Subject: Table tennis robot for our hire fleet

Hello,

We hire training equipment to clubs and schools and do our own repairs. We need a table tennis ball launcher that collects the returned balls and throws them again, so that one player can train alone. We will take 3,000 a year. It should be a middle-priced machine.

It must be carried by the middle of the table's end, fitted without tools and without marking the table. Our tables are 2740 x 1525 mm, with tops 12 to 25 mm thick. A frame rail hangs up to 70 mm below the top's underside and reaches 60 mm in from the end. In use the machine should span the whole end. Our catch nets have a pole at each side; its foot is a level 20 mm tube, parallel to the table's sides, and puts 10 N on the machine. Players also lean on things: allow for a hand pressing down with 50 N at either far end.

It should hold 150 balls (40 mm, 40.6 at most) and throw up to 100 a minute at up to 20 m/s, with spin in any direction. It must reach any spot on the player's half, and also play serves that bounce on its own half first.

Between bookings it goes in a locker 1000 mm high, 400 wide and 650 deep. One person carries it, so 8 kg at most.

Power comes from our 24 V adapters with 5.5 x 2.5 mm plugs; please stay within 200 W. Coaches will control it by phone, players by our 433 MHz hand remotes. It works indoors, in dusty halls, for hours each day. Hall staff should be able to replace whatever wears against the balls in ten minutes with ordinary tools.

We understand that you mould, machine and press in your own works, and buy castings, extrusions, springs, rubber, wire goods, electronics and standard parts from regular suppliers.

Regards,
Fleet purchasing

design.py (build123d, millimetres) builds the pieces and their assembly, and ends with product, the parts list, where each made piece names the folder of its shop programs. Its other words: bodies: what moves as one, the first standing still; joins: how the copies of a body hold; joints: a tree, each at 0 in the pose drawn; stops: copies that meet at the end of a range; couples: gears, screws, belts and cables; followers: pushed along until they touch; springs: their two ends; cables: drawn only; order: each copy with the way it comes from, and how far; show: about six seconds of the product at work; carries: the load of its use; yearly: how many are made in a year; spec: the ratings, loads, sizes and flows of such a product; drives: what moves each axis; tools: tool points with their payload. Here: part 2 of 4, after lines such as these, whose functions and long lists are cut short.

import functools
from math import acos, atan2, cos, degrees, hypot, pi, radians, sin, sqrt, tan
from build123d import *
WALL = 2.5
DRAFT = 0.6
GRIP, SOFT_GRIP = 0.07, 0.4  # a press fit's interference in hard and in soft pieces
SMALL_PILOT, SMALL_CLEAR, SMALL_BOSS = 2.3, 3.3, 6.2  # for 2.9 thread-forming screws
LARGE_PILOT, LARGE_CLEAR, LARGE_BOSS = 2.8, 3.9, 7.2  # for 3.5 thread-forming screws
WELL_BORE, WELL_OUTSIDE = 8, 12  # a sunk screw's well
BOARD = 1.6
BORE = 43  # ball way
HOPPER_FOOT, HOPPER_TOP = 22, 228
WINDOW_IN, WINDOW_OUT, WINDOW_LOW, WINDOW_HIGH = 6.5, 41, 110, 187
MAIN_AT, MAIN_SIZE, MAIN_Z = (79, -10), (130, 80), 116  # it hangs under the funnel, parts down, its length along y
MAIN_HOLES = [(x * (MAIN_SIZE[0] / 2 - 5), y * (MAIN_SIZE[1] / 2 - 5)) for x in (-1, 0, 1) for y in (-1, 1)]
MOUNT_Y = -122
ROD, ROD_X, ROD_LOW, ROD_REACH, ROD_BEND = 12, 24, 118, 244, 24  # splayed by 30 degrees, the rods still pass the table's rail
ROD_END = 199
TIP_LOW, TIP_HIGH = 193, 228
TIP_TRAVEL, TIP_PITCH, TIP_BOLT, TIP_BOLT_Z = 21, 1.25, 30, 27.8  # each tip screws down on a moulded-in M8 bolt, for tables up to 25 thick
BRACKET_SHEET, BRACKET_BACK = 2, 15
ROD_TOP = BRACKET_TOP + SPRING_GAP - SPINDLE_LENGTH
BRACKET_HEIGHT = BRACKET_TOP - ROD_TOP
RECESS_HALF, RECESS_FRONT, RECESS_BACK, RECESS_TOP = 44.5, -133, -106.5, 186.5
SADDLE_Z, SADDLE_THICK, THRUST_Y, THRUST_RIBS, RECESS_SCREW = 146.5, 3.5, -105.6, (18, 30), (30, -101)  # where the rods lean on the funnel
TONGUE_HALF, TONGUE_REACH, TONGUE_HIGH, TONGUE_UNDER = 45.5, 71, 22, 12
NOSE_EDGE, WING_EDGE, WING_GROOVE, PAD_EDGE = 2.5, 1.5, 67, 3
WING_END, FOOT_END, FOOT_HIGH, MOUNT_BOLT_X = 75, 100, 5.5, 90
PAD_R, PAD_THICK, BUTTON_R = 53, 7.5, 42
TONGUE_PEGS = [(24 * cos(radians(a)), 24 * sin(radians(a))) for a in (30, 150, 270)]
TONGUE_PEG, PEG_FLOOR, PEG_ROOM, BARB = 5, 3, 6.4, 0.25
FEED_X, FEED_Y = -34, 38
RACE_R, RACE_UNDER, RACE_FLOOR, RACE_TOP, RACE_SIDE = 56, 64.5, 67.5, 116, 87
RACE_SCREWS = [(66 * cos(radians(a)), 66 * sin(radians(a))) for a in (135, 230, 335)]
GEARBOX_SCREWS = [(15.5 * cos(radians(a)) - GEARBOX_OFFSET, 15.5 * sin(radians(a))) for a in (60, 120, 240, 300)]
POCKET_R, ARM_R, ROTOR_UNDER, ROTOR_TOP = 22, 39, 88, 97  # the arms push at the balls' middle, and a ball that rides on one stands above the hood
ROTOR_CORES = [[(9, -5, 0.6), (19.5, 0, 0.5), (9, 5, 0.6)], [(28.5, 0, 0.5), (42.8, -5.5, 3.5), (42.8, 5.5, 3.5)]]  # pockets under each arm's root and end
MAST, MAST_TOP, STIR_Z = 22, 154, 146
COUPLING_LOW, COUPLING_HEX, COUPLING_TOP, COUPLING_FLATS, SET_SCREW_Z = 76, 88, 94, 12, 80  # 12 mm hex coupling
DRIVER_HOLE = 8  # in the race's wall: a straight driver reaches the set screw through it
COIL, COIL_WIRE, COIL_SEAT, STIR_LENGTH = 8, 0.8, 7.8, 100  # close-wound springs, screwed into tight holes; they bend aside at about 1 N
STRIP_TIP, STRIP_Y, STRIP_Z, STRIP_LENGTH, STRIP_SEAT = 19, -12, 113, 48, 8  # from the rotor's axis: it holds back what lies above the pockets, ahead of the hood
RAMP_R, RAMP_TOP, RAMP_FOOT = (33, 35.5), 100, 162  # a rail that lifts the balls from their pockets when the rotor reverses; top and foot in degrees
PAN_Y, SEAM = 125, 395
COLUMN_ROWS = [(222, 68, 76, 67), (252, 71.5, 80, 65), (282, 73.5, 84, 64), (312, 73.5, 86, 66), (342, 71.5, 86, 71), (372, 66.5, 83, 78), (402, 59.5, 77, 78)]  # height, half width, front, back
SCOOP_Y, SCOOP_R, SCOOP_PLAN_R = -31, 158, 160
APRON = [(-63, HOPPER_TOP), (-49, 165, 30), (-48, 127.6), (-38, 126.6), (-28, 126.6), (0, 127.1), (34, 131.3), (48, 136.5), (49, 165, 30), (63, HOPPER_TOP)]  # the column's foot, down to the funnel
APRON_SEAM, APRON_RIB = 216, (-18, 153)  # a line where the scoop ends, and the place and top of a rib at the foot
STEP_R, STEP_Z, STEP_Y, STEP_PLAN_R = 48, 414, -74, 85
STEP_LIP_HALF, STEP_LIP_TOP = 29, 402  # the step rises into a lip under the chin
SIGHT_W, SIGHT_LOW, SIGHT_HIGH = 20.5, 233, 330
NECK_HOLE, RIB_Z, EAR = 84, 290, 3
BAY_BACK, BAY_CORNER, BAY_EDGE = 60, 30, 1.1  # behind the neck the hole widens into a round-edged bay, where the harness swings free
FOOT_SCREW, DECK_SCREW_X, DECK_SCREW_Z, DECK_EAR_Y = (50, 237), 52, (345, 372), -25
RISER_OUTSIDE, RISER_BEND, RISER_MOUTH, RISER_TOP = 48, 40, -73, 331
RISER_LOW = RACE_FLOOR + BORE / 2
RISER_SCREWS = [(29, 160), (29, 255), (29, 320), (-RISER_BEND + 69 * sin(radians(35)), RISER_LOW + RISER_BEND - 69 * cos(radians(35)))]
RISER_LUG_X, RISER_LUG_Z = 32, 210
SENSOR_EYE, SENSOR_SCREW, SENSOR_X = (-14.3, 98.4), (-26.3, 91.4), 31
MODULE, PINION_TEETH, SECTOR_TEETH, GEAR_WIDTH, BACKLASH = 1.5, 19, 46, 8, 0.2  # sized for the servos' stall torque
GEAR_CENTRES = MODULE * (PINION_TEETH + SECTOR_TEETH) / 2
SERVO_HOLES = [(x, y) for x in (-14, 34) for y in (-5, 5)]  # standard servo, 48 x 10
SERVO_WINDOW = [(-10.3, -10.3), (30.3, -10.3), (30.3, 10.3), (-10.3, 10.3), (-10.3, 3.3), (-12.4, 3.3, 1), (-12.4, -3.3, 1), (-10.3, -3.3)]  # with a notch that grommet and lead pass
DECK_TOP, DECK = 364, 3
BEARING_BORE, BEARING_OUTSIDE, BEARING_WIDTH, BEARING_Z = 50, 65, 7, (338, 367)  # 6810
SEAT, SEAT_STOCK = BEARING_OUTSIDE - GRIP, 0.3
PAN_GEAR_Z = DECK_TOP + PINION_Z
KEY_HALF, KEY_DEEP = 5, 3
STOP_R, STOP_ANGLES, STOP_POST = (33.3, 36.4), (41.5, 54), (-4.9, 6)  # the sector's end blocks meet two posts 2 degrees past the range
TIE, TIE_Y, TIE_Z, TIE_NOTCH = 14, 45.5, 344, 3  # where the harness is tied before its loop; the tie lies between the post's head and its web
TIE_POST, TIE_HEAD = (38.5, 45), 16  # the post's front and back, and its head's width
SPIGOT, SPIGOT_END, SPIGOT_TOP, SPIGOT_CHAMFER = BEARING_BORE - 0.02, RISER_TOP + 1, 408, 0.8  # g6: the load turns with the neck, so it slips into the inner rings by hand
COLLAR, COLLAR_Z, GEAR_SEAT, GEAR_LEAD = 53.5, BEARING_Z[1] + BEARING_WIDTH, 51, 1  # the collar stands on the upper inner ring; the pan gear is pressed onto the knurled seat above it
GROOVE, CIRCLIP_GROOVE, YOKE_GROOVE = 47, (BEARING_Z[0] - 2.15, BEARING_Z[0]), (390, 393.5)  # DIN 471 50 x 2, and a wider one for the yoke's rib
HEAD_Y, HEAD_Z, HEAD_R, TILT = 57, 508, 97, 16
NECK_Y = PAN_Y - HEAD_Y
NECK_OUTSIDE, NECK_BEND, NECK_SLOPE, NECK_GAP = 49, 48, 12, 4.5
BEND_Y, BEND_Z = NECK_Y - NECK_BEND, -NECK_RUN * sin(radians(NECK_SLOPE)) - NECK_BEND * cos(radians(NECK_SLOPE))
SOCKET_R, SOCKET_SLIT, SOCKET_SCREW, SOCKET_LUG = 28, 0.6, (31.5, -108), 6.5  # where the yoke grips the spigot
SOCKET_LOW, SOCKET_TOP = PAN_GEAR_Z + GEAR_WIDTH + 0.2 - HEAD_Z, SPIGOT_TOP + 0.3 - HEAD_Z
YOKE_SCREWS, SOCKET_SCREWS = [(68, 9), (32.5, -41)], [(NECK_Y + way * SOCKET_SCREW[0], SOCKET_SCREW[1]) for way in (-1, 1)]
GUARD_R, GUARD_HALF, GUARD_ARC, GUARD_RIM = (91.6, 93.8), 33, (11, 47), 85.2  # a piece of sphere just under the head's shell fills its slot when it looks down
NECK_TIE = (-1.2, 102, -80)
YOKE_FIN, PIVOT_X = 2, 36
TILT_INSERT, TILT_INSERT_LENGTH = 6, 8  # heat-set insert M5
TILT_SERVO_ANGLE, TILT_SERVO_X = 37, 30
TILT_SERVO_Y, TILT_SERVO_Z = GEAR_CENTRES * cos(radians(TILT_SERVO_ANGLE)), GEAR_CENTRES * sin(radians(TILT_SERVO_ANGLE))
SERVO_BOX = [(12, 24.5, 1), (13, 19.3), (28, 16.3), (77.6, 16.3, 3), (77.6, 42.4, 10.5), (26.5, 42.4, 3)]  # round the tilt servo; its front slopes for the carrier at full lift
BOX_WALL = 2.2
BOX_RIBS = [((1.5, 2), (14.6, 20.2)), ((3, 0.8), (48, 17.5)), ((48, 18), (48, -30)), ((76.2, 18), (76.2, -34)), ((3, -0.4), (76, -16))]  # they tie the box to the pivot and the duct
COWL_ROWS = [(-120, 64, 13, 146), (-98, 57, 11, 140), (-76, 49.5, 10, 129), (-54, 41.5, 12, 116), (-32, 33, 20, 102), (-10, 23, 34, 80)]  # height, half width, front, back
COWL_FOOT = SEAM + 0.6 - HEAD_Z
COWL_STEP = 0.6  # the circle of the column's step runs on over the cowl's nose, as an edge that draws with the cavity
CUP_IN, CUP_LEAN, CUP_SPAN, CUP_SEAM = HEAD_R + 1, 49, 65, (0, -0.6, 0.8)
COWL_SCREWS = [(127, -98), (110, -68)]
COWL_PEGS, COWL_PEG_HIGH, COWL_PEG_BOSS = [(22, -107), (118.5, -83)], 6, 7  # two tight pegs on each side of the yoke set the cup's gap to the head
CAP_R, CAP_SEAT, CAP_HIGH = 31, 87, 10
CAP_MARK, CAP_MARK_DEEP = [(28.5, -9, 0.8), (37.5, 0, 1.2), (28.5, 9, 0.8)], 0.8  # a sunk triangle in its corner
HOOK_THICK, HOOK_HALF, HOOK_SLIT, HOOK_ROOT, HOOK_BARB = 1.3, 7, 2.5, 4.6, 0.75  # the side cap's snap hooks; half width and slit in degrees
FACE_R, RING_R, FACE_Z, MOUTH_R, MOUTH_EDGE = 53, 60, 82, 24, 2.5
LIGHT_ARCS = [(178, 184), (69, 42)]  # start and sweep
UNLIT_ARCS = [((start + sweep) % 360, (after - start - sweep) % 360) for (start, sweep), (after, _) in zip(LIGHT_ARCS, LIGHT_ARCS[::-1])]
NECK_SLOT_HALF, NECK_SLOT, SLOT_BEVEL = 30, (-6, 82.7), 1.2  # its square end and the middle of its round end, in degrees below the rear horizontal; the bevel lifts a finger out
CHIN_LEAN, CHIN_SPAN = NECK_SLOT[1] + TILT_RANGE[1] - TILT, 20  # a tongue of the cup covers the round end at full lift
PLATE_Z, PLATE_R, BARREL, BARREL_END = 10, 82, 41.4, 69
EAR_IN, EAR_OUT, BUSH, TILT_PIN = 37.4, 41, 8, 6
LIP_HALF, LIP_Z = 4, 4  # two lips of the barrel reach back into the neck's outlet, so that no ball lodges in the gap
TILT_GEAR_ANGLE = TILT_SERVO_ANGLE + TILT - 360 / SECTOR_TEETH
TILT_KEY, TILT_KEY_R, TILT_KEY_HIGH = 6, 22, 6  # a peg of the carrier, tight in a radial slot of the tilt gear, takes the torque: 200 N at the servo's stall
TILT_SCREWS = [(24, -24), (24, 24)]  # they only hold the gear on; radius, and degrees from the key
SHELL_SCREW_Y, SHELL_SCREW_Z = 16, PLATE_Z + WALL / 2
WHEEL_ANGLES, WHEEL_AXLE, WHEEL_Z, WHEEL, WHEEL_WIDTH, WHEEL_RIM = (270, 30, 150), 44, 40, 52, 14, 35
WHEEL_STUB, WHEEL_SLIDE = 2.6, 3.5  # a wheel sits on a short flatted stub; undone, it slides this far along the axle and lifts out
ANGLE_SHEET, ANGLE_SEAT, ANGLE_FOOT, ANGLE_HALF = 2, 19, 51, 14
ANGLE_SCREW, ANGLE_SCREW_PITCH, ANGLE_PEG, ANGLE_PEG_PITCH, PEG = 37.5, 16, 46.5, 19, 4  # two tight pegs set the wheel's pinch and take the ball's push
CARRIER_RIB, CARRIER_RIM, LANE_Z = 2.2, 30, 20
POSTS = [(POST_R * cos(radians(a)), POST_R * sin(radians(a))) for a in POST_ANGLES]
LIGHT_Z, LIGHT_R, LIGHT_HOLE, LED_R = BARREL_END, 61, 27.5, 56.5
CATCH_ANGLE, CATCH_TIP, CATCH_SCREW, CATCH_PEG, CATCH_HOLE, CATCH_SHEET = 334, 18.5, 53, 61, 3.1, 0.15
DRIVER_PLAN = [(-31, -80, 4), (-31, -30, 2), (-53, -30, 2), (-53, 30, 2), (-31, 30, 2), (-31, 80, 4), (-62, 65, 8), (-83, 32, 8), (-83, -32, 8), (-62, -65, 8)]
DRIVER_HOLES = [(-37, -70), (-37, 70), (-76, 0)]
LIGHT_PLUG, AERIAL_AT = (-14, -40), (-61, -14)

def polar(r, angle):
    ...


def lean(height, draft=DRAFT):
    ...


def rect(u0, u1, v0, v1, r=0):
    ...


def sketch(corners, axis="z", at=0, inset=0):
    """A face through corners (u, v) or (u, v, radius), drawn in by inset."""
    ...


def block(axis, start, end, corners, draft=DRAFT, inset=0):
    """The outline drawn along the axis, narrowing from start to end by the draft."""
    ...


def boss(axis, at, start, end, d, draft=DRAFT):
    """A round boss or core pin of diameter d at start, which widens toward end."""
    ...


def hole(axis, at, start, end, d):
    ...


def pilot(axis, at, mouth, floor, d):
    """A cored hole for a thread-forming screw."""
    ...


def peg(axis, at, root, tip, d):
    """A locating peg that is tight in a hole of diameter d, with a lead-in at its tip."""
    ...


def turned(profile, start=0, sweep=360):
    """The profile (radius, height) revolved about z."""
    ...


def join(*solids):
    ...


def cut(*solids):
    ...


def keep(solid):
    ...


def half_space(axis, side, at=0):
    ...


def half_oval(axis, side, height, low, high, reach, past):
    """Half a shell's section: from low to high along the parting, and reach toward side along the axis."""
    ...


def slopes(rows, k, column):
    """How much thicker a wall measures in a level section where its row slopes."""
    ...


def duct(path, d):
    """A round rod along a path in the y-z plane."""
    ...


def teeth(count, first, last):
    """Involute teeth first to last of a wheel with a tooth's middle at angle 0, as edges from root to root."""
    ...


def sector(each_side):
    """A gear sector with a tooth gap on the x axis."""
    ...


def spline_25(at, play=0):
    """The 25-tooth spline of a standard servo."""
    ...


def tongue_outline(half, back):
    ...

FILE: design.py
def make_tongue_pad():
    r = (TONGUE_PEG + SOFT_GRIP) / 2
    stud = turned([(0, 0), (r, 0), (r, PEG_FLOOR), (r + BARB, PEG_FLOOR + 0.3), (r - 0.5, PEG_FLOOR + 2.5), (0, PEG_FLOOR + 2.5)])
    with BuildPart() as part:
        join(Pos(0, TONGUE_REACH) * block("z", 0, -PAD_THICK, tongue_outline(PAD_R, -24), 2))
        fillet(part.edges().group_by(Axis.Z)[0], 2)
        fillet(part.edges().group_by(Axis.Z)[-1], PAD_EDGE)
        cut(Pos(0, TONGUE_REACH) * block("z", 0, 3.5 - PAD_THICK, tongue_outline(TONGUE_HALF - 3, -35), 2))  # cored, with barbed pegs
        groove = block("z", -PAD_THICK, -3.5, tongue_outline(PAD_R - 3.5, -27.5), 3).cut(block("z", -3, -PAD_THICK - 1, tongue_outline(TONGUE_HALF + 0.8, -32), 3))
        cut(Pos(0, TONGUE_REACH) * groove)
        join(*[boss("z", at, 0, 3 - PAD_THICK, 8, 2) for at in TONGUE_PEGS], *[Pos(*at) * stud for at in TONGUE_PEGS])
        cut(*[hole("z", at, PEG_FLOOR + 2.5, 3.5 - PAD_THICK, 2) for at in TONGUE_PEGS])
    return part.part


BRACKET_FLANGE = [(-98, 11), (-98, -6.5, 2), (-40, -11), (40, -11), (98, -6.5, 2), (98, 11)]
BRACKET_LOWER, BRACKET_SLANT, SPINDLE_HOLE, CLINCH_HOLE = 40, (12, 30), 10.2, 6.4


def make_mount_bracket():
    t, back, high = BRACKET_SHEET, BRACKET_BACK, BRACKET_HEIGHT
    with BuildPart() as part:
        extrude(sketch([(-11, 0), (back, 0, 2 * t), (back, -high, 2 * t), (-11, -high), (-11, t - high), (back - t, t - high, t), (back - t, -t, t), (-11, -t)], "x", -98), 196, (1, 0, 0))
        keep(block("z", 1, -high - 1, [(-98, back + 1), *BRACKET_FLANGE[1:-1], (98, back + 1)], 0))
        for side in (-1, 1):
            cut(block("y", -20, 20, [(side * 99, -BRACKET_SLANT[0]), (side * 98, -BRACKET_SLANT[0]), (side * BRACKET_LOWER, -BRACKET_SLANT[1]), (side * BRACKET_LOWER, -high - 1), (side * 99, -high - 1)], 0))
        with Locations([(x, 0) for x in (-ROD_X, ROD_X)]):
            Hole(SPINDLE_HOLE / 2)
        with Locations([(x, 0) for x in (-MOUNT_BOLT_X, MOUNT_BOLT_X)]):
            Hole(CLINCH_HOLE / 2)
    return part.part


def make_rod_recess():
    """Closes the rods' windows from behind. The hanging robot's moment presses each rod into a saddle, and the saddles against the funnel's ribs."""
    floor, inside, under = WINDOW_LOW - 0.3, RECESS_BACK - WALL, SADDLE_Z - SADDLE_THICK
    with BuildPart() as part:
        join(block("y", RECESS_BACK, RECESS_FRONT, rect(-RECESS_HALF, RECESS_HALF, floor - WALL - 0.5, RECESS_TOP, 3)))
        cut(block("y", RECESS_FRONT, inside, rect(WALL - RECESS_HALF, RECESS_HALF - WALL, floor, RECESS_TOP + 5, 1.5)))
        join(block("y", inside + 1, RECESS_FRONT, rect(-1.4, 1.4, floor - 1, RECESS_TOP - 0.5)), block("y", inside + 1, MOUNT_Y + 1.5, rect(1 - RECESS_HALF, RECESS_HALF - 1, under, SADDLE_Z + 0.5)))
        cut(*[hole("z", (side * ROD_X, MOUNT_Y), under - 1, SADDLE_Z + 1, ROD + 0.4) for side in (-1, 1)])
        x, y = RECESS_SCREW
        join(block("y", RECESS_BACK - 1, THRUST_Y - 0.05, rect(-x - 6, x + 6, under, SADDLE_Z + 8)), block("y", THRUST_Y - 1, y + 4.5, rect(-x - 6, x + 6, SADDLE_Z - WALL - 0.05, SADDLE_Z + 0.05), 0.55))
        cut(*[block("z", under - 1, SADDLE_Z + 1, [(side * x - 1.65, y - 1.7, 1.6), (side * x + 1.65, y - 1.7, 1.6), (side * x + 1.75, y + 6), (side * x - 1.75, y + 6)], 0) for side in (-1, 1)])
    return part.part


ROD_HOLES = [((0, 0), ROD_TOP, 16, 20), ((0, -ROD_REACH), ROD_END, 32, 36)]  # M8 for the spindle and for the tip: place, height, thread and hole


def make_rod():
    with BuildPart() as part:
        with BuildLine():
            path = FilletPolyline((0, 0, ROD_TOP), (0, 0, ROD_LOW), (0, -ROD_REACH, ROD_LOW), (0, -ROD_REACH, ROD_END), radius=ROD_BEND)
        with BuildSketch(Plane.XY.offset(ROD_TOP)):
            Circle(ROD / 2)
        sweep(path=path.wires()[0])
        for at, z, tapped, drilled in ROD_HOLES:
            cut(hole("z", at, z, z - tapped, 8), hole("z", at, z, z - drilled, 6.8))
    return part.part


def make_rod_tip():
    """Its skirt grips the rod, so that the height stays set."""
    high, bore, floor = TIP_HIGH - TIP_LOW, (ROD - SOFT_GRIP) / 2, ROD_END - TIP_LOW + TIP_TRAVEL
    with BuildPart() as part:
        revolve(sketch([(bore, 0.6), (bore + 0.6, 0), (10.4, 0, 0.8), (10.8, high - 8), (15, high - 7.5, 1.2), (14.8, high, 1.5), (0, high), (0, floor), (bore - lean(floor, 0.55), floor)], "y"))
        cut(Pos(0, 0, TIP_BOLT_Z) * make_tip_bolt())
    return part.part


# Feeder
def race_form(inset):
    exit_y = PAN_Y - RISER_BEND - FEED_Y
    with BuildPart() as form:
        join(boss("z", (0, 0), RACE_UNDER + inset * 1.2, RACE_TOP + bool(inset), 2 * (RACE_R + WALL - inset)),
             block("z", RACE_UNDER + inset * 1.2, RACE_TOP + bool(inset), rect(0, RACE_R + WALL - inset + 0.15, 0, exit_y + 2), -DRAFT))
    return form.part


def tube_rooms():
    """What the ball tube and its stripper spring take out of the race."""
    left, mouth, exit_y = -FEED_X - RISER_OUTSIDE / 2 - 0.3, PAN_Y + RISER_MOUTH - FEED_Y - 0.5, PAN_Y - RISER_BEND - FEED_Y - 0.3
    return [block("z", RACE_SIDE, RACE_TOP + 2, rect(left, 90, mouth, 90), -DRAFT), block("z", RACE_UNDER - 1, RACE_TOP + 2, rect(left, 90, exit_y, 90), -DRAFT),
            block("z", STRIP_Z - COIL / 2 - 1, RACE_TOP + 2, rect(RACE_R - 8, 90, STRIP_Y - COIL / 2 - 1, STRIP_Y + COIL / 2 + 1), -2)]


def ball_guides():
    """Under the rotor's arms: the fence that turns each ball into the tube, and the ramp behind it."""
    fence, end = -FEED_X - BORE / 2, PAN_Y - RISER_BEND - FEED_Y - 0.3
    top, foot = (polar(sum(RAMP_R) / 2, angle) for angle in (RAMP_TOP, RAMP_FOOT))
    inner, outer = RAMP_R
    rail = turned([(inner - 0.2, RACE_FLOOR - 1), (outer + 0.2, RACE_FLOOR - 1), (outer, RACE_SIDE), (inner, RACE_SIDE)], 71, RAMP_FOOT - 69)
    up = Vector(*top, RACE_SIDE) - Vector(*foot, RACE_FLOOR)
    slope = Plane((*foot, RACE_FLOOR), x_dir=up, z_dir=up.cross(Vector(0, 0, 1)).cross(up))
    return [rail.cut(slope.location * half_space("z", 1)), block("z", RACE_SIDE, RACE_FLOOR - 1, rect(fence - WALL, fence - 0.2, 8, end, 0.8), -DRAFT)]


def make_feed_race(drilled=True):
    with BuildPart() as part:
        add(race_form(0))
        for x, y in RACE_SCREWS:
            join(block("z", RACE_TOP, RACE_TOP - WALL, rect(50, hypot(x, y) + 6, -7, 7, 4), 2).rotate(Axis.Z, degrees(atan2(y, x))))
        cut(race_form(WALL), *tube_rooms(), hole("z", (0, 0), RACE_UNDER, RACE_FLOOR, 12.3))
        join(*ball_guides())
        cut(*[hole("z", at, RACE_UNDER, RACE_FLOOR, 3.4) for at in GEARBOX_SCREWS], *[hole("z", at, RACE_TOP - 3, RACE_TOP, SMALL_CLEAR) for at in RACE_SCREWS])
        if drilled:
            cut(hole("x", (0, SET_SCREW_Z), RACE_R - WALL, RACE_R + 2 * WALL, DRIVER_HOLE))
    return part.part


def hexagon(flats):
    return [polar(flats / sqrt(3), 30 + 60 * k) for k in range(6)]


def rotor_outline(z, inset=0):
    """Four pockets between four arms with round ends, which push a ball along the tube and never across it."""
    pocket, knob = Vector(*polar(-FEED_X, 45)), Vector(ARM_R, 0)
    touch = pocket + (knob - pocket).normalized() * (POCKET_R + inset)
    tip, floor = ARM_R + (knob - touch).length, polar(-FEED_X - POCKET_R - inset, 45)
    edges = [Edge.make_three_point_arc((touch.X, -touch.Y, z), (tip, 0, z), (touch.X, touch.Y, z)), Edge.make_three_point_arc((touch.X, touch.Y, z), (*floor, z), (touch.Y, touch.X, z))]
    return Wire([edge.rotate(Axis.Z, 90 * k) for k in range(4) for edge in edges])


def rotor_cores(grow=0):
    return [block("z", ROTOR_UNDER, ROTOR_TOP - WALL + grow, pocket, DRAFT, -grow).rotate(Axis.Z, 90 * k) for pocket in ROTOR_CORES for k in range(4)]


def make_feed_rotor(drilled=True):
    with BuildPart() as part:
        add(Solid.make_loft([rotor_outline(ROTOR_UNDER), rotor_outline(ROTOR_TOP, lean(ROTOR_TOP - ROTOR_UNDER))], ruled=True))
        join(boss("z", (0, 0), MAST_TOP, ROTOR_TOP - 1, MAST))
        cut(*rotor_cores(), boss("z", (0, 0), ROTOR_TOP, MAST_TOP, MAST - 2 * WALL - 0.5))
        cut(block("z", ROTOR_UNDER, COUPLING_TOP, hexagon(COUPLING_FLATS + 0.3), 0.55), hole("z", (0, 0), COUPLING_TOP, ROTOR_TOP, 4.3))
        if drilled:
            cut(hole("x", (0, STIR_Z), -MAST, MAST, COIL_SEAT))
    return part.part


def make_stirring_spring():
    """It lies across the rotor's mast and breaks bridges above the throat."""
    return make_ring(COIL - 2 * COIL_WIRE, COIL, 0, STIR_LENGTH)


def make_stripper_spring():
    return make_ring(COIL - 2 * COIL_WIRE, COIL, 0, STRIP_LENGTH)


def riser_path(past=0):
    top = RISER_LOW + RISER_BEND
    arc = [(0, -RISER_BEND + RISER_BEND * sin(radians(a)), top - RISER_BEND * cos(radians(a))) for a in (0, 45, 90)]
    return Wire([Edge.make_line((0, RISER_MOUTH - past, RISER_LOW), arc[0]), Edge.make_three_point_arc(*arc), Edge.make_line(arc[2], (0, 0, RISER_TOP + past))])


def tube_slot():
    half, low, high = (SIGHT_W - 1) / 2, SIGHT_LOW, SIGHT_HIGH - 7
    return block("y", -15, -90, [(0, low), (half, low + 3), (half, high - 3), (0, high), (-half, high - 3), (-half, low + 3)], -DRAFT)


def rotor_room(side):
    """Under the hood at the tube's mouth, where the rotor's arms pass."""
    return block("x", -40, 40, rect(RISER_MOUTH - 5, -RISER_BEND, RACE_UNDER - 5, RACE_SIDE + 0.3 if side > 0 else ROTOR_TOP + 1), 0)


STRIP_AT = FEED_Y + STRIP_Y - PAN_Y, STRIP_Z  # about the pan axis
STRIP_END = FEED_X + STRIP_TIP + STRIP_LENGTH


def arm_outline():
    (y, z), low, high = STRIP_AT, STRIP_Z - 14, STRIP_Z - 4
    return [(y - 7, z - 7, 6), (y + 7, z - 8), (RISER_MOUTH - 4, low), (RISER_MOUTH + 3, low), (RISER_MOUTH + 3, high), (y + 7, z + 7, 3), (y - 7, z + 7, 6)]


def before_mouth():
    return block("z", RISER_LOW, STRIP_Z + 20, [(-1, RISER_MOUTH + 0.1), (STRIP_END, RISER_MOUTH - 0.3), (STRIP_END, -130), (-1, -130)], 0)


def stripper_arm():
    """It reaches forward from the hood, outside the race, with the stripper spring's socket."""
    return [block("x", 10, STRIP_END + WALL, arm_outline()).cut(before_mouth()), boss("x", STRIP_AT, STRIP_END - STRIP_SEAT, STRIP_END + 1, COIL + 4)]


def riser_half(side):
    with BuildPart() as part:
        add(duct(riser_path(), RISER_OUTSIDE))
        flange = [(0, RISER_TOP), (33, RISER_TOP, 3), (33, RISER_LOW - 33, RISER_BEND + 33), (-RISER_BEND - 0.01, RISER_LOW - 33), (-RISER_BEND - 0.01, RISER_LOW), (0, RISER_LOW, RISER_BEND)]
        join(block("x", 0, side * 2, flange, 0).cut(half_space("y", -1, -RISER_BEND + 8)), *[boss("x", at, side * (9 if side < 0 else 3), 0, SMALL_BOSS) for at in RISER_SCREWS],
             block("x", side * 20, side * (RISER_LUG_X + 5), rect(-7, 7, RISER_LUG_Z - 3.1, RISER_LUG_Z + 0.1), 0.5))
        if side > 0:
            join(boss("x", SENSOR_SCREW, SENSOR_X, 20, SMALL_BOSS), *stripper_arm())
            cut(pilot("x", SENSOR_SCREW, SENSOR_X, 23.3, SMALL_PILOT), hole("x", SENSOR_EYE, 18, 26, 6.2), hole("x", STRIP_AT, STRIP_END - STRIP_SEAT, STRIP_END, COIL_SEAT))
        cut(duct(riser_path(2), BORE), half_space("x", -side), rotor_room(side), *[hole("x", at, -9, 9, SMALL_PILOT if side < 0 else SMALL_CLEAR) for at in RISER_SCREWS])
        cut(tube_slot(), block("z", RISER_LUG_Z - 4, RISER_LUG_Z + 1, [(side * (RISER_LUG_X - 1.7), -1.65, 1.6), (side * 40, -1.8), (side * 40, 1.8), (side * (RISER_LUG_X - 1.7), 1.65, 1.6)], 0))
    return part.part


def make_ball_tube_left():
    return riser_half(-1)


def make_ball_tube_right():
    return riser_half(1)


# Column
COLUMN_SCREWS = [(side * FOOT_SCREW[0], FOOT_SCREW[1], 0, EAR / 2 - lean(FOOT_SCREW[1] - HOPPER_TOP - 3.5)) for side in (-1, 1)] + \
                [(side * DECK_SCREW_X, z, DECK_EAR_Y, EAR / 2 - lean(abs(z - DECK_TOP + DECK / 2) - 5)) for side in (-1, 1) for z in DECK_SCREW_Z]  # x, z, the ear's y and half thickness


@functools.cache
def column_form(side, inset):
    """The front (-1) or rear (1) half of the column as a solid, drawn in by inset."""
    reach, past = 2 if side < 0 else 3, 1 + inset / 2
    levels = []
    for k, row in enumerate(COLUMN_ROWS):
        half = row[1] - inset * slopes(COLUMN_ROWS, k, 1)
        levels.append(half_oval("y", side, row[0], -half, half, row[reach] - inset * slopes(COLUMN_ROWS, k, reach), past))
    with BuildPart() as form:
        add(Solid.make_loft(levels))
        top = SEAM - inset
        cut(block("x", -90, 90, [(-side * 10, top + lean(10)), (side * 100, top - lean(100)), (side * 100, 420), (-side * 10, 420)], 0))
        if side < 0:
            cut(Solid.make_torus(SCOOP_PLAN_R + SCOOP_R, SCOOP_R + inset, Plane((0, SCOOP_Y + SCOOP_PLAN_R, HOPPER_TOP))))
            cut(boss("y", (0, STEP_Z), -50, -100, 2 * (STEP_R + inset), 1).cut(step_form(inset)))
    return form.part


def apron_form(inset):
    """The scoop's face carried on down into the hopper, as a solid behind it."""
    return boss("z", (0, SCOOP_Y + SCOOP_PLAN_R), HOPPER_TOP, RACE_TOP, 2 * (SCOOP_PLAN_R - inset)) & block("y", 5, -50, APRON, 0)


def step_form(inset):
    return hole("z", (0, STEP_Y + STEP_PLAN_R), 350, 480, 2 * (STEP_PLAN_R - inset))


def lip_lane():
    """Behind the lip, where the column's top falls toward the seam."""
    return block("y", STEP_Y, 1, rect(-STEP_LIP_HALF - 0.5, STEP_LIP_HALF + 0.5, SEAM - 0.8, STEP_LIP_TOP + 1), -0.55) & step_form(WALL)


def apron_rib():
    x, top = APRON_RIB
    outline = [(x - 5, 127.2), (x + 5, 127.2), (x + 4, top, 3.8), (x - 4, top, 3.8)]
    return block("y", SCOOP_Y + 5, SCOOP_Y - 2, outline, 8)


def neck_hole(side, grow=0):
    r = NECK_HOLE / 2
    if side < 0:
        return hole("z", (0, 0), SEAM - 5, SEAM + 5, NECK_HOLE)
    return block("z", SEAM - 5, SEAM + 5, [(r, -1), (r - 1, BAY_BACK, BAY_CORNER), (1 - r, BAY_BACK, BAY_CORNER), (-r, -1)], 0, -grow)


def column_wells(grow=0):
    return [boss("y", (x, z), y + half + WALL - grow, 90, WELL_BORE + 2 * grow) for x, z, y, half in COLUMN_SCREWS]


def column_half(side):
    with BuildPart() as inside:  # bosses, and the rib that steadies the ball tube
        join(block("y", side * 90, 0, rect(-90, 90, RIB_Z - 1.5, RIB_Z + 1.5), 0.55).cut(hole("z", (0, 0), RIB_Z - 5, RIB_Z + 5, RISER_OUTSIDE + 0.4),
             block("z", RIB_Z - 5, RIB_Z + 5, [(-34, -1), (-32, 46), (10, 46), (12, -1)], 0)))
        join(*[boss("y", (x, z), y + side * half, side * 90, LARGE_BOSS if side < 0 else WELL_OUTSIDE) for x, z, y, half in COLUMN_SCREWS])
        join(*[block("y", side * 90, -2 if side < 0 else 4, rect(x - 1.7, x + 1.7, HOPPER_TOP, z + 18), 0.55) for x, z, _, _ in COLUMN_SCREWS[:2]])  # webs on the two bosses at the foot
        keep(column_form(side, WALL / 2).fuse(block("y", -30 * (side > 0) - 0.01, 1 * side, rect(-64, 64, 335, 382), 0)) if side > 0 else column_form(side, WALL / 2))
    with BuildPart() as part:
        add(column_form(side, 0))
        cut(column_form(side, WALL))
        cut(half_space("y", -side), half_space("z", -1, HOPPER_TOP), neck_hole(side))
        if side > 0:
            fillet([edge for edge in part.edges() if edge.center().Z > SEAM - 5 and edge.center().Y > 1 and abs(edge.center().X) < NECK_HOLE / 2 and edge.center().Y < BAY_BACK + 1 and edge.length > 5], BAY_EDGE)
        join(inside.part)
        if side < 0:
            join(apron_form(0).fuse(apron_rib()).cut(apron_form(WALL)))
            cut(block("y", 0, -50, rect(-70, 70, APRON_SEAM - 0.2, APRON_SEAM + 0.2), -DRAFT).cut(apron_form(0.5)))
            arch = [(-STEP_LIP_HALF, SEAM - 2), (STEP_LIP_HALF, SEAM - 2), (STEP_LIP_HALF - 12, STEP_LIP_TOP, 20), (12 - STEP_LIP_HALF, STEP_LIP_TOP, 20)]
            join(block("y", STEP_Y + 10, STEP_Y - 1, arch) & step_form(0.1).cut(step_form(WALL + 0.5)))
            cut(lip_lane())
            cut(block("y", -15, -90, rect(-SIGHT_W / 2, SIGHT_W / 2, SIGHT_LOW, SIGHT_HIGH, SIGHT_W / 2), -DRAFT))
            cut(*[pilot("y", (x, z), y - half, y - half - depth, LARGE_PILOT) for (x, z, y, half), depth in zip(COLUMN_SCREWS, (15, 15, 31, 23, 31, 23))])
        else:
            cut(*column_wells(), *[hole("y", (x, z), y, y + 6, LARGE_CLEAR) for x, z, y, _ in COLUMN_SCREWS])
    return part.part


def make_column_front():
    return column_half(-1)


def make_column_rear():
    return column_half(1)

# Pan drive
def tie_lane():
    """Round the tie's post, where the cavity reaches down to its head."""
    return block("z", DECK_TOP, TIE_Z - TIE_NOTCH / 2 - DECK, rect(-TIE_HEAD / 2 - 2, TIE_HEAD / 2 + 2, TIE_POST[0], TIE_POST[1] + 3))


def tie_post():
    (front, back), head = TIE_POST, TIE_Z - TIE_NOTCH / 2
    post = [block("z", head - DECK, top, rect(-half, half, front - 1, back)) & tie_lane() for top, half in ((DECK_TOP, 2.2), (head, TIE_HEAD / 2))]
    return post + [block("z", DECK_TOP - DECK, end, rect(-1.3, 1.3, 33, front + 2)) for end in (DECK_TOP, head + TIE_NOTCH)]


def make_pan_housing(bored=True):
    low, high, under, seat = BEARING_Z[0], BEARING_Z[1] + BEARING_WIDTH, DECK_TOP - DECK, SEAT / 2 - SEAT_STOCK
    servo = [(x, y - GEAR_CENTRES) for x, y in SERVO_HOLES]
    with BuildPart() as part:
        extrude(sketch([(-58, -30, 3), (-22, -62, 6), (41, -62, 4), (58, -30, 3), (58, -18, 3), (28, 18), (-28, 18), (-58, -18, 3)], "z", under), DECK, (0, 0, 1))
        revolve(sketch([(0, low), (35, low), (35.3, under), (35.3, DECK_TOP), (35.15, high), (0, high)], "y"))
        for side in (-1, 1):
            ear = DECK_EAR_Y - EAR / 2, DECK_EAR_Y + EAR / 2
            join(block("z", under, DECK_SCREW_Z[0] - 6, rect(side * 21, side * 57.5, *ear)), block("z", DECK_TOP, DECK_SCREW_Z[1] + 6, rect(side * 40, side * 57.5, *ear)),
                 block("z", DECK_TOP, DECK_SCREW_Z[1] + 6, rect(side * 40.5, side * 43.5, DECK_EAR_Y, -4)), block("z", DECK_TOP, PAN_GEAR_Z + GEAR_WIDTH - 1, rect(side * STOP_R[0], side * (STOP_R[1] + 0.3), *STOP_POST)))
        join(*tie_post(), *[boss("z", at, under - 5, under, SMALL_BOSS) for at in servo])
        lower = [(seat + 1, low), (seat, low + 1), (seat - lean(BEARING_WIDTH - 1, 1), low + BEARING_WIDTH)]
        upper = [(r, low + high - z) for r, z in lower[::-1]]
        revolve(sketch([(0, low), *lower, (31.25, low + BEARING_WIDTH), (31, BEARING_Z[1]), *upper, (0, high)], "y"), mode=Mode.SUBTRACT)
        cut(Pos(0, -GEAR_CENTRES) * block("z", under - 6, DECK_TOP, SERVO_WINDOW, 0), *[hole("z", at, under - 5, DECK_TOP, SMALL_PILOT) for at in servo],
            *[hole("y", (x, z), y - 3, y + 3, LARGE_CLEAR) for x, z, y, _ in COLUMN_SCREWS[2:]])
        if bored:
            cut(*[hole("z", (0, 0), z, z + BEARING_WIDTH, SEAT) for z in BEARING_Z])
    return part.part


def make_pan_spigot():
    """The hollow axle of the neck, which the balls pass through."""
    r, bore, chamfer, seat, top = SPIGOT / 2, BORE / 2, SPIGOT_CHAMFER, GEAR_SEAT / 2, PAN_GEAR_Z + GEAR_WIDTH
    groove = lambda low, high: [(r, low), (GROOVE / 2, low), (GROOVE / 2, high), (r, high)]
    shoulders = [(r, COLLAR_Z), (COLLAR / 2, COLLAR_Z), (COLLAR / 2, PAN_GEAR_Z), (seat, PAN_GEAR_Z), (seat, top - GEAR_LEAD), (r, top)]
    with BuildPart() as part:
        revolve(sketch([(bore, SPIGOT_END + chamfer), (bore + chamfer, SPIGOT_END), (r - chamfer, SPIGOT_END), (r, SPIGOT_END + chamfer), *groove(*CIRCLIP_GROOVE), *shoulders, *groove(*YOKE_GROOVE),
                        (r, SPIGOT_TOP - chamfer), (r - chamfer, SPIGOT_TOP), (bore, SPIGOT_TOP)], "y"))
    return part.part


def make_pan_gear():
    with BuildPart() as part:
        extrude(sector(5), GEAR_WIDTH, (0, 0, 1))
        near, far = STOP_ANGLES
        join(*[block("z", 0, GEAR_WIDTH, [polar(r, way * a) for r, a in ((27, 35), (32, 35), (32.5, near), (STOP_R[1], near + 0.5), (STOP_R[1], far), (27, far))]) for way in (-1, 1)])
        revolve(sketch([(0, 0), (28.5, 0), (28.4, GEAR_WIDTH), (0, GEAR_WIDTH)], "y"))
        bore = (GEAR_SEAT - GRIP) / 2
        cut(turned([(0, 0), (bore + 0.5, 0), (bore, 0.5), (bore, GEAR_WIDTH), (0, GEAR_WIDTH)], 10), block("z", GEAR_WIDTH - KEY_DEEP, GEAR_WIDTH, rect(-KEY_HALF - 0.03, KEY_HALF + 0.03, -30, 30), 0),
            turned([(28.1, WALL), (29.8, WALL), (29.9, GEAR_WIDTH), (28, GEAR_WIDTH)], -38, 76), *[boss("z", polar(30.6, way * (near + far - 2.5) / 2), 2, GEAR_WIDTH, 4.2) for way in (-1, 1)])
    return part.part


def make_pinion():
    with BuildPart() as part:
        extrude(Face(Wire(teeth(PINION_TEETH, 0, PINION_TEETH - 1))), GEAR_WIDTH, (0, 0, 1))
        cut(turned([(5.6, 0), (8.6, 0), (8.5, 3.5), (5.7, 3.5)]), boss("z", (0, 0), 6, GEAR_WIDTH, 17, 2), hole("z", (0, 0), 0, GEAR_WIDTH, 3.3))
        extrude(spline_25(0, 0.02), 4, (0, 0, 1), mode=Mode.SUBTRACT)
    return part.part


def make_tilt_gear():
    with BuildPart() as part:
        extrude(sector(6), GEAR_WIDTH, (0, 0, 1))
        join(boss("z", (0, 0), GEAR_WIDTH, 0, 15))
        pocket = turned([(7.6, WALL), (29.2, WALL), (29.3, GEAR_WIDTH), (7.5, GEAR_WIDTH)], -50, 100) & block("z", GEAR_WIDTH, WALL, [(0, 0), polar(60, -45), polar(60, 45)], 1, 2.4)
        screws = [polar(*at) for at in TILT_SCREWS]
        cut(pocket.cut(boss("z", (TILT_KEY_R, 0), GEAR_WIDTH, 0, TILT_KEY + 4), *[boss("z", at, GEAR_WIDTH, 0, SMALL_BOSS) for at in screws]))
        cut(hole("z", (0, 0), 0, 4.5, BUSH), hole("z", (0, 0), 4.5, GEAR_WIDTH, 11), *[hole("z", at, 0, GEAR_WIDTH, SMALL_PILOT) for at in screws])
        with BuildSketch():
            with Locations((TILT_KEY_R, 0)):
                SlotOverall(TILT_KEY + 0.6, TILT_KEY)
        extrude(amount=GEAR_WIDTH, mode=Mode.SUBTRACT)
    return part.part


# Neck
def along_neck(back, up):
    """(y, z) of a point back from the head's centre along the neck's outlet, and up from its axis."""
    a = radians(NECK_SLOPE)
    return back * cos(a) + up * sin(a), up * cos(a) - back * sin(a)


def neck_path(past, bottom):
    arc = [(0, BEND_Y + polar(NECK_BEND, a)[0], BEND_Z + polar(NECK_BEND, a)[1]) for a in (0, 40, 90 - NECK_SLOPE)]
    return Wire([Edge.make_line((0, NECK_Y, bottom), arc[0]), Edge.make_three_point_arc(*arc), Edge.make_line(arc[2], (0, *along_neck(-past, 0)))])


def socket_slit(side):
    """Between the socket's halves, so that its screws squeeze the spigot."""
    return block("x", -side, side * SOCKET_SLIT / 2, rect(COWL_PEGS[0][0] - 7, NECK_Y + SOCKET_SCREW[0] + 8, SOCKET_LOW - 2 * GEAR_WIDTH, SOCKET_TOP + 10), 0)


def lip_room(side):
    """The notches in the outlet that the barrel's lips swing into."""
    return block("x", -side, side * (LIP_HALF + 0.7), [along_neck(back, up) for back, up in ((0, 30), (10.8, 30), (10.8, -30), (0, -30))], 1)


def guard_wedge(side, inset=0):
    return block("x", -side, side * GUARD_HALF, [(0, 0), polar(120, GUARD_ARC[0]), polar(120, GUARD_ARC[1])], DRAFT, inset)


def guard_rim():
    return hole("x", (0, 0), -40, 40, 2 * GUARD_RIM)


def guard_hollow(side, radius, grow=0):
    """Under the guard, between its end ribs; it opens toward the parting."""
    return (ball(radius, CUP_SEAM) & guard_wedge(side, YOKE_FIN - grow)).cut(guard_rim())


def guard(side):
    """The guard on its two end ribs."""
    inner, outer = GUARD_R
    with BuildPart() as part:
        join(ball(outer, CUP_SEAM) & guard_wedge(side))
        cut(guard_hollow(side, inner))
        cut(guard_rim() & block("x", -side * 2, side * (GUARD_HALF + 1), [(0, 0), polar(120, GUARD_ARC[0]), polar(120, GUARD_ARC[1])], -DRAFT, YOKE_FIN + 1))
        cut(boss("x", (0, 0), -side * 2, side * (GUARD_HALF + 1), 2 * 77.5, 8))
    return part.part


def box_hollow(grow=0):
    return block("x", -1, TILT_SERVO_X - WALL + grow, SERVO_BOX, DRAFT, BOX_WALL - grow)


def rib(axis, start, end, line, thick):
    a, b = map(Vector, line)
    across = Vector(0, 0, 1).cross(b - a).normalized() * thick / 2
    return block(axis, start, end, [(p.X, p.Y) for p in (a - across, b - across, b + across, a + across)], 0.5)


def servo_window():
    return block("x", TILT_SERVO_X - 12, TILT_SERVO_X + 1, [(TILT_SERVO_Y + x, TILT_SERVO_Z + y, *r) for x, y, *r in SERVO_WINDOW], 0)


def servo_box():
    """A closed box that opens toward the parting, with ribs down to the duct, so that the pinion keeps its distance from the pivot."""
    holes = [(TILT_SERVO_Y + x, TILT_SERVO_Z + y) for x, y in SERVO_HOLES]
    with BuildPart() as part:
        join(block("x", 0, TILT_SERVO_X, SERVO_BOX), *[rib("x", 0, TILT_SERVO_X - 0.5, line, BOX_WALL + 0.5) for line in BOX_RIBS])
        cut(box_hollow())
        join(*[boss("x", at, TILT_SERVO_X - 9, TILT_SERVO_X - 1, SMALL_BOSS) for at in holes])
        cut(servo_window(), *[hole("x", at, TILT_SERVO_X - 9, TILT_SERVO_X, SMALL_PILOT) for at in holes])
    return part.part


def yoke_half(side):
    r, neck, (low, high), (reach, z) = SPIGOT / 2, GROOVE / 2 + 0.3, (z - HEAD_Z for z in YOKE_GROOVE), SOCKET_SCREW
    with BuildPart() as part:
        add(duct(neck_path(10, SOCKET_TOP + 1), NECK_OUTSIDE))
        fork = [along_neck(b, h) for b, h in ((NECK_GAP, 40), (NECK_GAP, 14), (-7.8, 4), (-7.8, -4), (NECK_GAP, -14), (NECK_GAP, -40), (-20, -40), (-20, 40))]
        cut(block("x", 0, side * 30, fork, -DRAFT))
        # split socket, whose rib shuts the spigot in, and the key that enters the pan gear as the halves close
        key = block("x", side * 24, side * (SOCKET_R - 0.6), rect(NECK_Y - KEY_HALF, NECK_Y + KEY_HALF, SOCKET_LOW - KEY_DEEP + 0.1, SOCKET_LOW + 1), 0)
        join(Pos(0, NECK_Y) * turned([(0, SOCKET_LOW), (SOCKET_R, SOCKET_LOW), (SOCKET_R, SOCKET_TOP + 1), (NECK_OUTSIDE / 2 - 0.5, SOCKET_TOP + 5), (0, SOCKET_TOP + 5)], 45),
             key.cut(hole("z", (0, NECK_Y), SOCKET_LOW - GEAR_WIDTH, SOCKET_LOW + 2, GEAR_SEAT + 0.4)))
        (y0, z0), (y1, z1), (y2, z2) = *COWL_SCREWS, COWL_PEGS[0]
        fins = [[(NECK_Y, z0 - 8), (y0 + 5.5, z0 - 6, 5), (y0 + 5.5, z0 + 4), (y1 + 4, z1 + 6, 5), (NECK_Y, z1 + 6)], [(y2 - 4, z2 - 4, 3.5), (NECK_Y, z2 - 4), (NECK_Y, z2 + 9), (y2 - 4, z2 + 3.5, 3.5)],
                rect(NECK_Y - reach - 5, NECK_Y + reach + 5, z - 5, z + 5, 4), [(28, -25), (27, -46, 4), (50, -46), (50, -25)], [(30, 10), (30, 17), (45, 17), (46, 52), polar(84, 46), polar(84, 29), polar(84, 12), (77, 11), (77, -12)]]
        join(guard(side))
        join(*[block("x", 0, side * YOKE_FIN, fin, 0) for fin in fins], *[peg("x", at, side * YOKE_FIN, side * (YOKE_FIN + COWL_PEG_HIGH), PEG) for at in COWL_PEGS])
        if side > 0:
            cut(box_hollow())
            join(servo_box())
        join(*[boss("x", at, side * (9 if side < 0 else 3), 0, SMALL_BOSS) for at in YOKE_SCREWS],
             *[boss("x", at, side * (9 if side < 0 else SOCKET_LUG), 0, SMALL_BOSS) for at in SOCKET_SCREWS], boss("x", (0, 0), side * PIVOT_X, side * 20, 12.5))
        cut(Pos(0, NECK_Y) * turned([(0, SOCKET_LOW), (r, SOCKET_LOW), (r, low + 0.1), (neck, low + 0.25), (neck, high - 0.25), (r, high - 0.1), (r, SOCKET_TOP), (0, SOCKET_TOP)], 45))
        cut(duct(neck_path(12, SOCKET_TOP - 1), BORE), half_space("x", -side), socket_slit(side), lip_room(side))
        cut(*[block("x", -3, 3, rect(y - 1.3, y + 1.3, NECK_TIE[2] - 1.5, NECK_TIE[2] + 1.5), 0) for y in (NECK_TIE[1] - TIE / 2 - 0.1, NECK_TIE[1] + TIE / 2 + 0.1)])  # for the cable tie
        cut(hole("x", (0, 0), side * PIVOT_X, side * (PIVOT_X - TILT_INSERT_LENGTH), TILT_INSERT), boss("x", (0, 0), side * PIVOT_X, side * (PIVOT_X - 11.5), 5.6, -1),
            *[hole("x", at, -9, 9, SMALL_PILOT if side < 0 else SMALL_CLEAR) for at in YOKE_SCREWS + SOCKET_SCREWS], *[hole("x", at, -3, 3, LARGE_CLEAR) for at in COWL_SCREWS])
    return part.part


def make_yoke_left():
    return yoke_half(-1)


def make_yoke_right():
    return yoke_half(1)


@functools.cache
def cowl_form(side, inset):
    wall = lambda k, column: inset * slopes(COWL_ROWS, k, column)
    return Solid.make_loft([half_oval("x", side, z - bool(inset) * (k == 0), front + wall(k, 2), back - wall(k, 3), half - wall(k, 1), 1 + inset / 2) for k, (z, half, front, back) in enumerate(COWL_ROWS)])


def ball(r, seam=(0, 0.6, -0.8)):
    """A sphere with its poles on the x axis."""
    return Solid.make_sphere(r, Plane((0, 0, 0), x_dir=seam, z_dir=(1, 0, 0)))


def cowl_wells(grow=0):
    return [boss("x", at, YOKE_FIN + WALL - grow, 60, WELL_BORE + 2 * grow) for at in COWL_SCREWS]


def dish(side, middle, span, inner, outer):
    """A round piece of spherical shell, whose middle lies that many degrees below the rear horizontal."""
    with BuildPart() as part:
        with BuildSketch(Plane((0, 0, 0), x_dir=(0, *polar(1, -middle)), z_dir=(0, *polar(1, 90 - middle)))):
            Circle(outer)
            Circle(inner, mode=Mode.SUBTRACT)
            add(sketch([(0, 0), (300, 0), polar(300, -side * span)]), mode=Mode.INTERSECT)
        revolve(axis=Axis((0, 0, 0), (0, *polar(1, -middle))))
    return part.part


def cowl_half(side):
    with BuildPart() as inside:
        join(*[boss("x", at, side * YOKE_FIN, side * 60, LARGE_BOSS if side < 0 else WELL_OUTSIDE) for at in COWL_SCREWS], *[boss("x", at, side * (YOKE_FIN + 0.3), side * 60, COWL_PEG_BOSS) for at in COWL_PEGS])
        keep(cowl_form(side, WALL / 2))
    with BuildPart() as part:
        add(dish(side, CUP_LEAN, CUP_SPAN, CUP_IN - 5, CUP_IN + WALL))  # the cup that the head turns in
        join(cowl_form(side, 0), cowl_form(side, -COWL_STEP) & hole("y", (0, STEP_Z - HEAD_Z), 0, NECK_Y, 2 * STEP_R))
        cut(cowl_form(side, WALL))
        cut(ball(CUP_IN, CUP_SEAM))
        join(dish(side, CHIN_LEAN, CHIN_SPAN, CUP_IN + 0.2, CUP_IN + WALL - 0.3))
        cut(half_space("x", -side), block("y", -100, 200, [(-side, COWL_FOOT), (side * 80, COWL_FOOT + lean(81)), (side * 80, -140), (-side, -140)], 0))
        join(inside.part)
        seat = side * (YOKE_FIN + COWL_PEG_HIGH - 0.5)
        cut(*[hole("x", at, 0, seat, PEG) for at in COWL_PEGS], *[boss("x", at, seat, side * 50, PEG, -DRAFT) & cowl_form(side, WALL) for at in COWL_PEGS])
        if side < 0:
            cut(*[pilot("x", at, -YOKE_FIN, -depth, LARGE_PILOT) for at, depth in zip(COWL_SCREWS, (31, 27))])
        else:
            cut(*cowl_wells(), *[hole("x", at, 0, 6, LARGE_CLEAR) for at in COWL_SCREWS])
    return part.part


def make_cowl_left():
    return cowl_half(-1)


def make_cowl_right():
    return cowl_half(1)


# Head
def teardrop(r, turn=0):
    """A circle with one corner, which points along turn."""
    return [(*polar(r * sqrt(2), turn + 90 * k), r if k else 4 + r - CAP_R) for k in range(4)]


def cap_seat(side):
    return Plane((side * CAP_SEAT, 0, 0), x_dir=(0, 1, -1), z_dir=(side, 0, 0)).location


def at_hooks(profile, start, end):
    """The profile revolved between two angles about each of a side cap's two hooks."""
    return [turned(profile, middle + start, end - start) for middle in (90, 270)]


def cap_recess(side, grow):
    return block("x", side * (CAP_SEAT - grow), side * 110, teardrop(CAP_R + 0.25 + grow, -45), -2)


def neck_slot(side):
    at = lambda r, a: (-r * sin(radians(a - TILT)), -r * cos(radians(a - TILT)))
    upper, lower = NECK_SLOT
    ends = [at(HEAD_R - 2 * WALL, upper + SLOT_BEVEL), at(HEAD_R + 2 * WALL, upper - 3 * SLOT_BEVEL), at(190, (upper + lower) / 2), at(115, lower)]
    round_end = Solid.make_cylinder(NECK_SLOT_HALF - 0.7, 115, Plane((0, 0, 0), x_dir=(-side, 0, 0), z_dir=(0, *at(1, lower))))
    return [block("x", -side * 3, side * NECK_SLOT_HALF, [(0, 0), *ends], 1), round_end]


def face_opening():
    return hole("z", (0, 0), 60, 110, 2 * RING_R)


def head_half(side):
    inner = HEAD_R - WALL
    with BuildPart() as part:
        add(ball(HEAD_R))
        cut(half_space("x", -side))
        if side < 0:  # lip and rebate of the seam
            join(hole("x", (0, 0), 0, 1.5, 2 * inner + 2.2))
        else:
            cut(hole("x", (0, 0), 0, 1.7, 2 * inner + 2.4))
        cut(ball(inner).cut(cap_recess(side, WALL)), cap_recess(side, 0))
        cut(face_opening())
        for room in neck_slot(side):
            cut(room)
        windows = [cap_seat(side) * window for window in at_hooks(rect(CAP_R - HOOK_THICK - 1.2, CAP_R + 0.15, -5, 1), -HOOK_HALF - 0.6, HOOK_HALF + 0.6)]
        cut(*windows, *[hole("x", (y, SHELL_SCREW_Z), side * 80, side * 90, SMALL_CLEAR) for y in (-SHELL_SCREW_Y, SHELL_SCREW_Y)])
    return part.part


def make_head_left():
    return head_half(-1)


def make_head_right():
    return head_half(1)


def make_side_cap():
    with BuildPart() as part:
        join(block("z", 0, CAP_HIGH, teardrop(CAP_R), 3))
        fillet(part.edges().group_by(Axis.Z)[-1], 1.5)
        cut(turned([(25.2, CAP_HIGH - 0.6), (26.2, CAP_HIGH - 0.6), (26.5, CAP_HIGH + 0.1), (24.9, CAP_HIGH + 0.1)]), block("z", CAP_HIGH, CAP_HIGH - CAP_MARK_DEEP, CAP_MARK, 10))
        join(turned([(0, CAP_HIGH - 1), (24.8, CAP_HIGH - 1), (24.8, CAP_HIGH + 0.2), (12.5, CAP_HIGH + 2.2, 130), (0, CAP_HIGH + 2.2)]))
        cut(block("z", 0, CAP_HIGH - 2.2, teardrop(CAP_R), 3, 2), turned([(0, CAP_HIGH - 3), (24, CAP_HIGH - 3), (23.8, CAP_HIGH - 2), (12.5, CAP_HIGH, 125), (0, CAP_HIGH)]))
        cut(*at_hooks(rect(CAP_R - 3, CAP_R + 1, -1, HOOK_ROOT), -HOOK_HALF - HOOK_SLIT, HOOK_HALF + HOOK_SLIT))
        root, ramp = CAP_R - 0.1 - lean(HOOK_ROOT, 3), 0.1 - WALL  # the barb's back is a 45 degree ramp, so that the cap can be prised off
        join(*at_hooks([(root - HOOK_THICK, HOOK_ROOT + 0.5), (CAP_R - HOOK_THICK + 0.1, -5.4), (CAP_R - 0.2, -5.4), (CAP_R + HOOK_BARB, ramp - HOOK_BARB - 0.5), (CAP_R + HOOK_BARB, ramp - HOOK_BARB), (CAP_R, ramp), (root, HOOK_ROOT + 0.5)],
                       -HOOK_HALF, HOOK_HALF))
    return part.part


RING_IN_Z, RING_OUT_Z, DIFFUSER_Z = 80.4, 76.3, LIGHT_Z + BOARD + 3.4


def make_muzzle():
    with BuildPart() as part:
        revolve(sketch([(MOUTH_R - 0.15, BARREL_END - 3), (MOUTH_R, FACE_Z, MOUTH_EDGE), (40, FACE_Z - 0.2, 120), (FACE_R, RING_IN_Z), (FACE_R + 0.1, DIFFUSER_Z), (FACE_R - 2.2, DIFFUSER_Z),
                        (FACE_R - 2.4, RING_IN_Z - 2.3), (40, FACE_Z - 2.7), (MOUTH_R + 2.5, FACE_Z - 2.7), (MOUTH_R + 2.1, BARREL_END - 3)], "y"))
        for arc in UNLIT_ARCS:
            join(turned([(FACE_R - 1, RING_IN_Z - 0.3), (FACE_R + 0.6, RING_IN_Z - 0.3), (RING_R - 0.2, RING_OUT_Z), (RING_R - 0.15, RING_OUT_Z - 2), (FACE_R + 0.4, RING_IN_Z - 2.9),
                         (FACE_R + 0.2, DIFFUSER_Z), (FACE_R - 1, DIFFUSER_Z)], *arc))
        join(*[boss("z", at, LIGHT_Z + BOARD, FACE_Z - 2, SMALL_BOSS) for at in POSTS])
        cut(*[pilot("z", at, LIGHT_Z + BOARD, FACE_Z - 2.3, SMALL_PILOT) for at in POSTS])
    return part.part


def make_diffuser():
    foot, under = LIGHT_Z + BOARD, DIFFUSER_Z - 1.6
    with BuildPart() as part:
        revolve(sketch([(49.4, foot), (51, foot), (51.1, under), (55, under), (55, DIFFUSER_Z), (49.3, DIFFUSER_Z)], "y"))
        for start, sweep in LIGHT_ARCS:
            join(turned([(FACE_R + 0.3, DIFFUSER_Z), (FACE_R + 0.4, RING_IN_Z - 0.1), (57, 79, 8), (RING_R - 0.2, RING_OUT_Z), (RING_R - 0.15, RING_OUT_Z - 1.6), (55.1, 77.6), (55, DIFFUSER_Z)], start + 0.2, sweep - 0.4))
    return part.part


def make_light_board():
    with BuildPart() as part:
        with BuildSketch():
            Circle(LIGHT_R)
            Circle(LIGHT_HOLE, mode=Mode.SUBTRACT)
            with Locations(POSTS):
                Circle(1.6, mode=Mode.SUBTRACT)
        extrude(amount=BOARD)
    return part.part


def flat_board(plan, holes):
    with BuildPart() as part:
        extrude(sketch(plan), BOARD, (0, 0, 1))
        with Locations([(*at, BOARD) for at in holes]):
            Hole(1.6)
    return part.part


MAIN_PLAN = rect(-MAIN_SIZE[0] / 2, MAIN_SIZE[0] / 2, -MAIN_SIZE[1] / 2, MAIN_SIZE[1] / 2, 3)


def make_main_board():
    with BuildPart() as part:
        add(flat_board(MAIN_PLAN, MAIN_HOLES))
        cut(hole("z", AERIAL_AT, 0, BOARD, 1))
    return part.part


def make_driver_board():
    return flat_board(DRIVER_PLAN, DRIVER_HOLES)


# Wheel carrier and wheels
def on_wheel(angle, out, along):
    """(x, y) of a point out from the bore toward a wheel, and along that wheel's axle."""
    return tuple(a + b for a, b in zip(polar(out, angle), polar(along, angle + 90)))


ANGLE_SCREWS = [on_wheel(a, WHEEL_AXLE + way * ANGLE_SCREW_PITCH / 2, ANGLE_SCREW) for a in WHEEL_ANGLES for way in (-1, 1)]
ANGLE_PEGS = [on_wheel(a, WHEEL_AXLE + way * ANGLE_PEG_PITCH / 2, ANGLE_PEG) for a in WHEEL_ANGLES for way in (-1, 1)]
GEAR_KEY_AT, GEAR_SCREWS = polar(TILT_KEY_R, TILT_GEAR_ANGLE - 90), [polar(r, TILT_GEAR_ANGLE - 90 + a) for r, a in TILT_SCREWS]
SHELL_SEAT = CAP_SEAT - WALL
POST_FLOOR = 3.5


def post_wells(grow=0):
    return [boss("z", at, LIGHT_Z - POST_FLOOR + grow, PLATE_Z - 1, 6.6 + 2 * grow) for at in POSTS]


def wheel_rooms():
    """The barrel's slot for a wheel, and the lane through the rim that a worn wheel leaves by."""
    half = WHEEL_WIDTH / 2 + 1
    return [block("z", PLATE_Z + WALL + 1, BARREL_END + 1, rect(10, 30, -half - WHEEL_SLIDE, half), -DRAFT), block("z", LANE_Z, BARREL_END + 1, rect(WHEEL_AXLE, 90, -half - WHEEL_SLIDE, half), -DRAFT)]


def catch_rooms():
    return [block("z", PLATE_Z + WALL + 3, BARREL_END + 1, rect(10, 42, -3.5, 3.5), -DRAFT), block("z", ANGLE_SEAT - 0.5, BARREL_END + 1, rect(40, CATCH_PEG + 5, -5, 5), -DRAFT)]
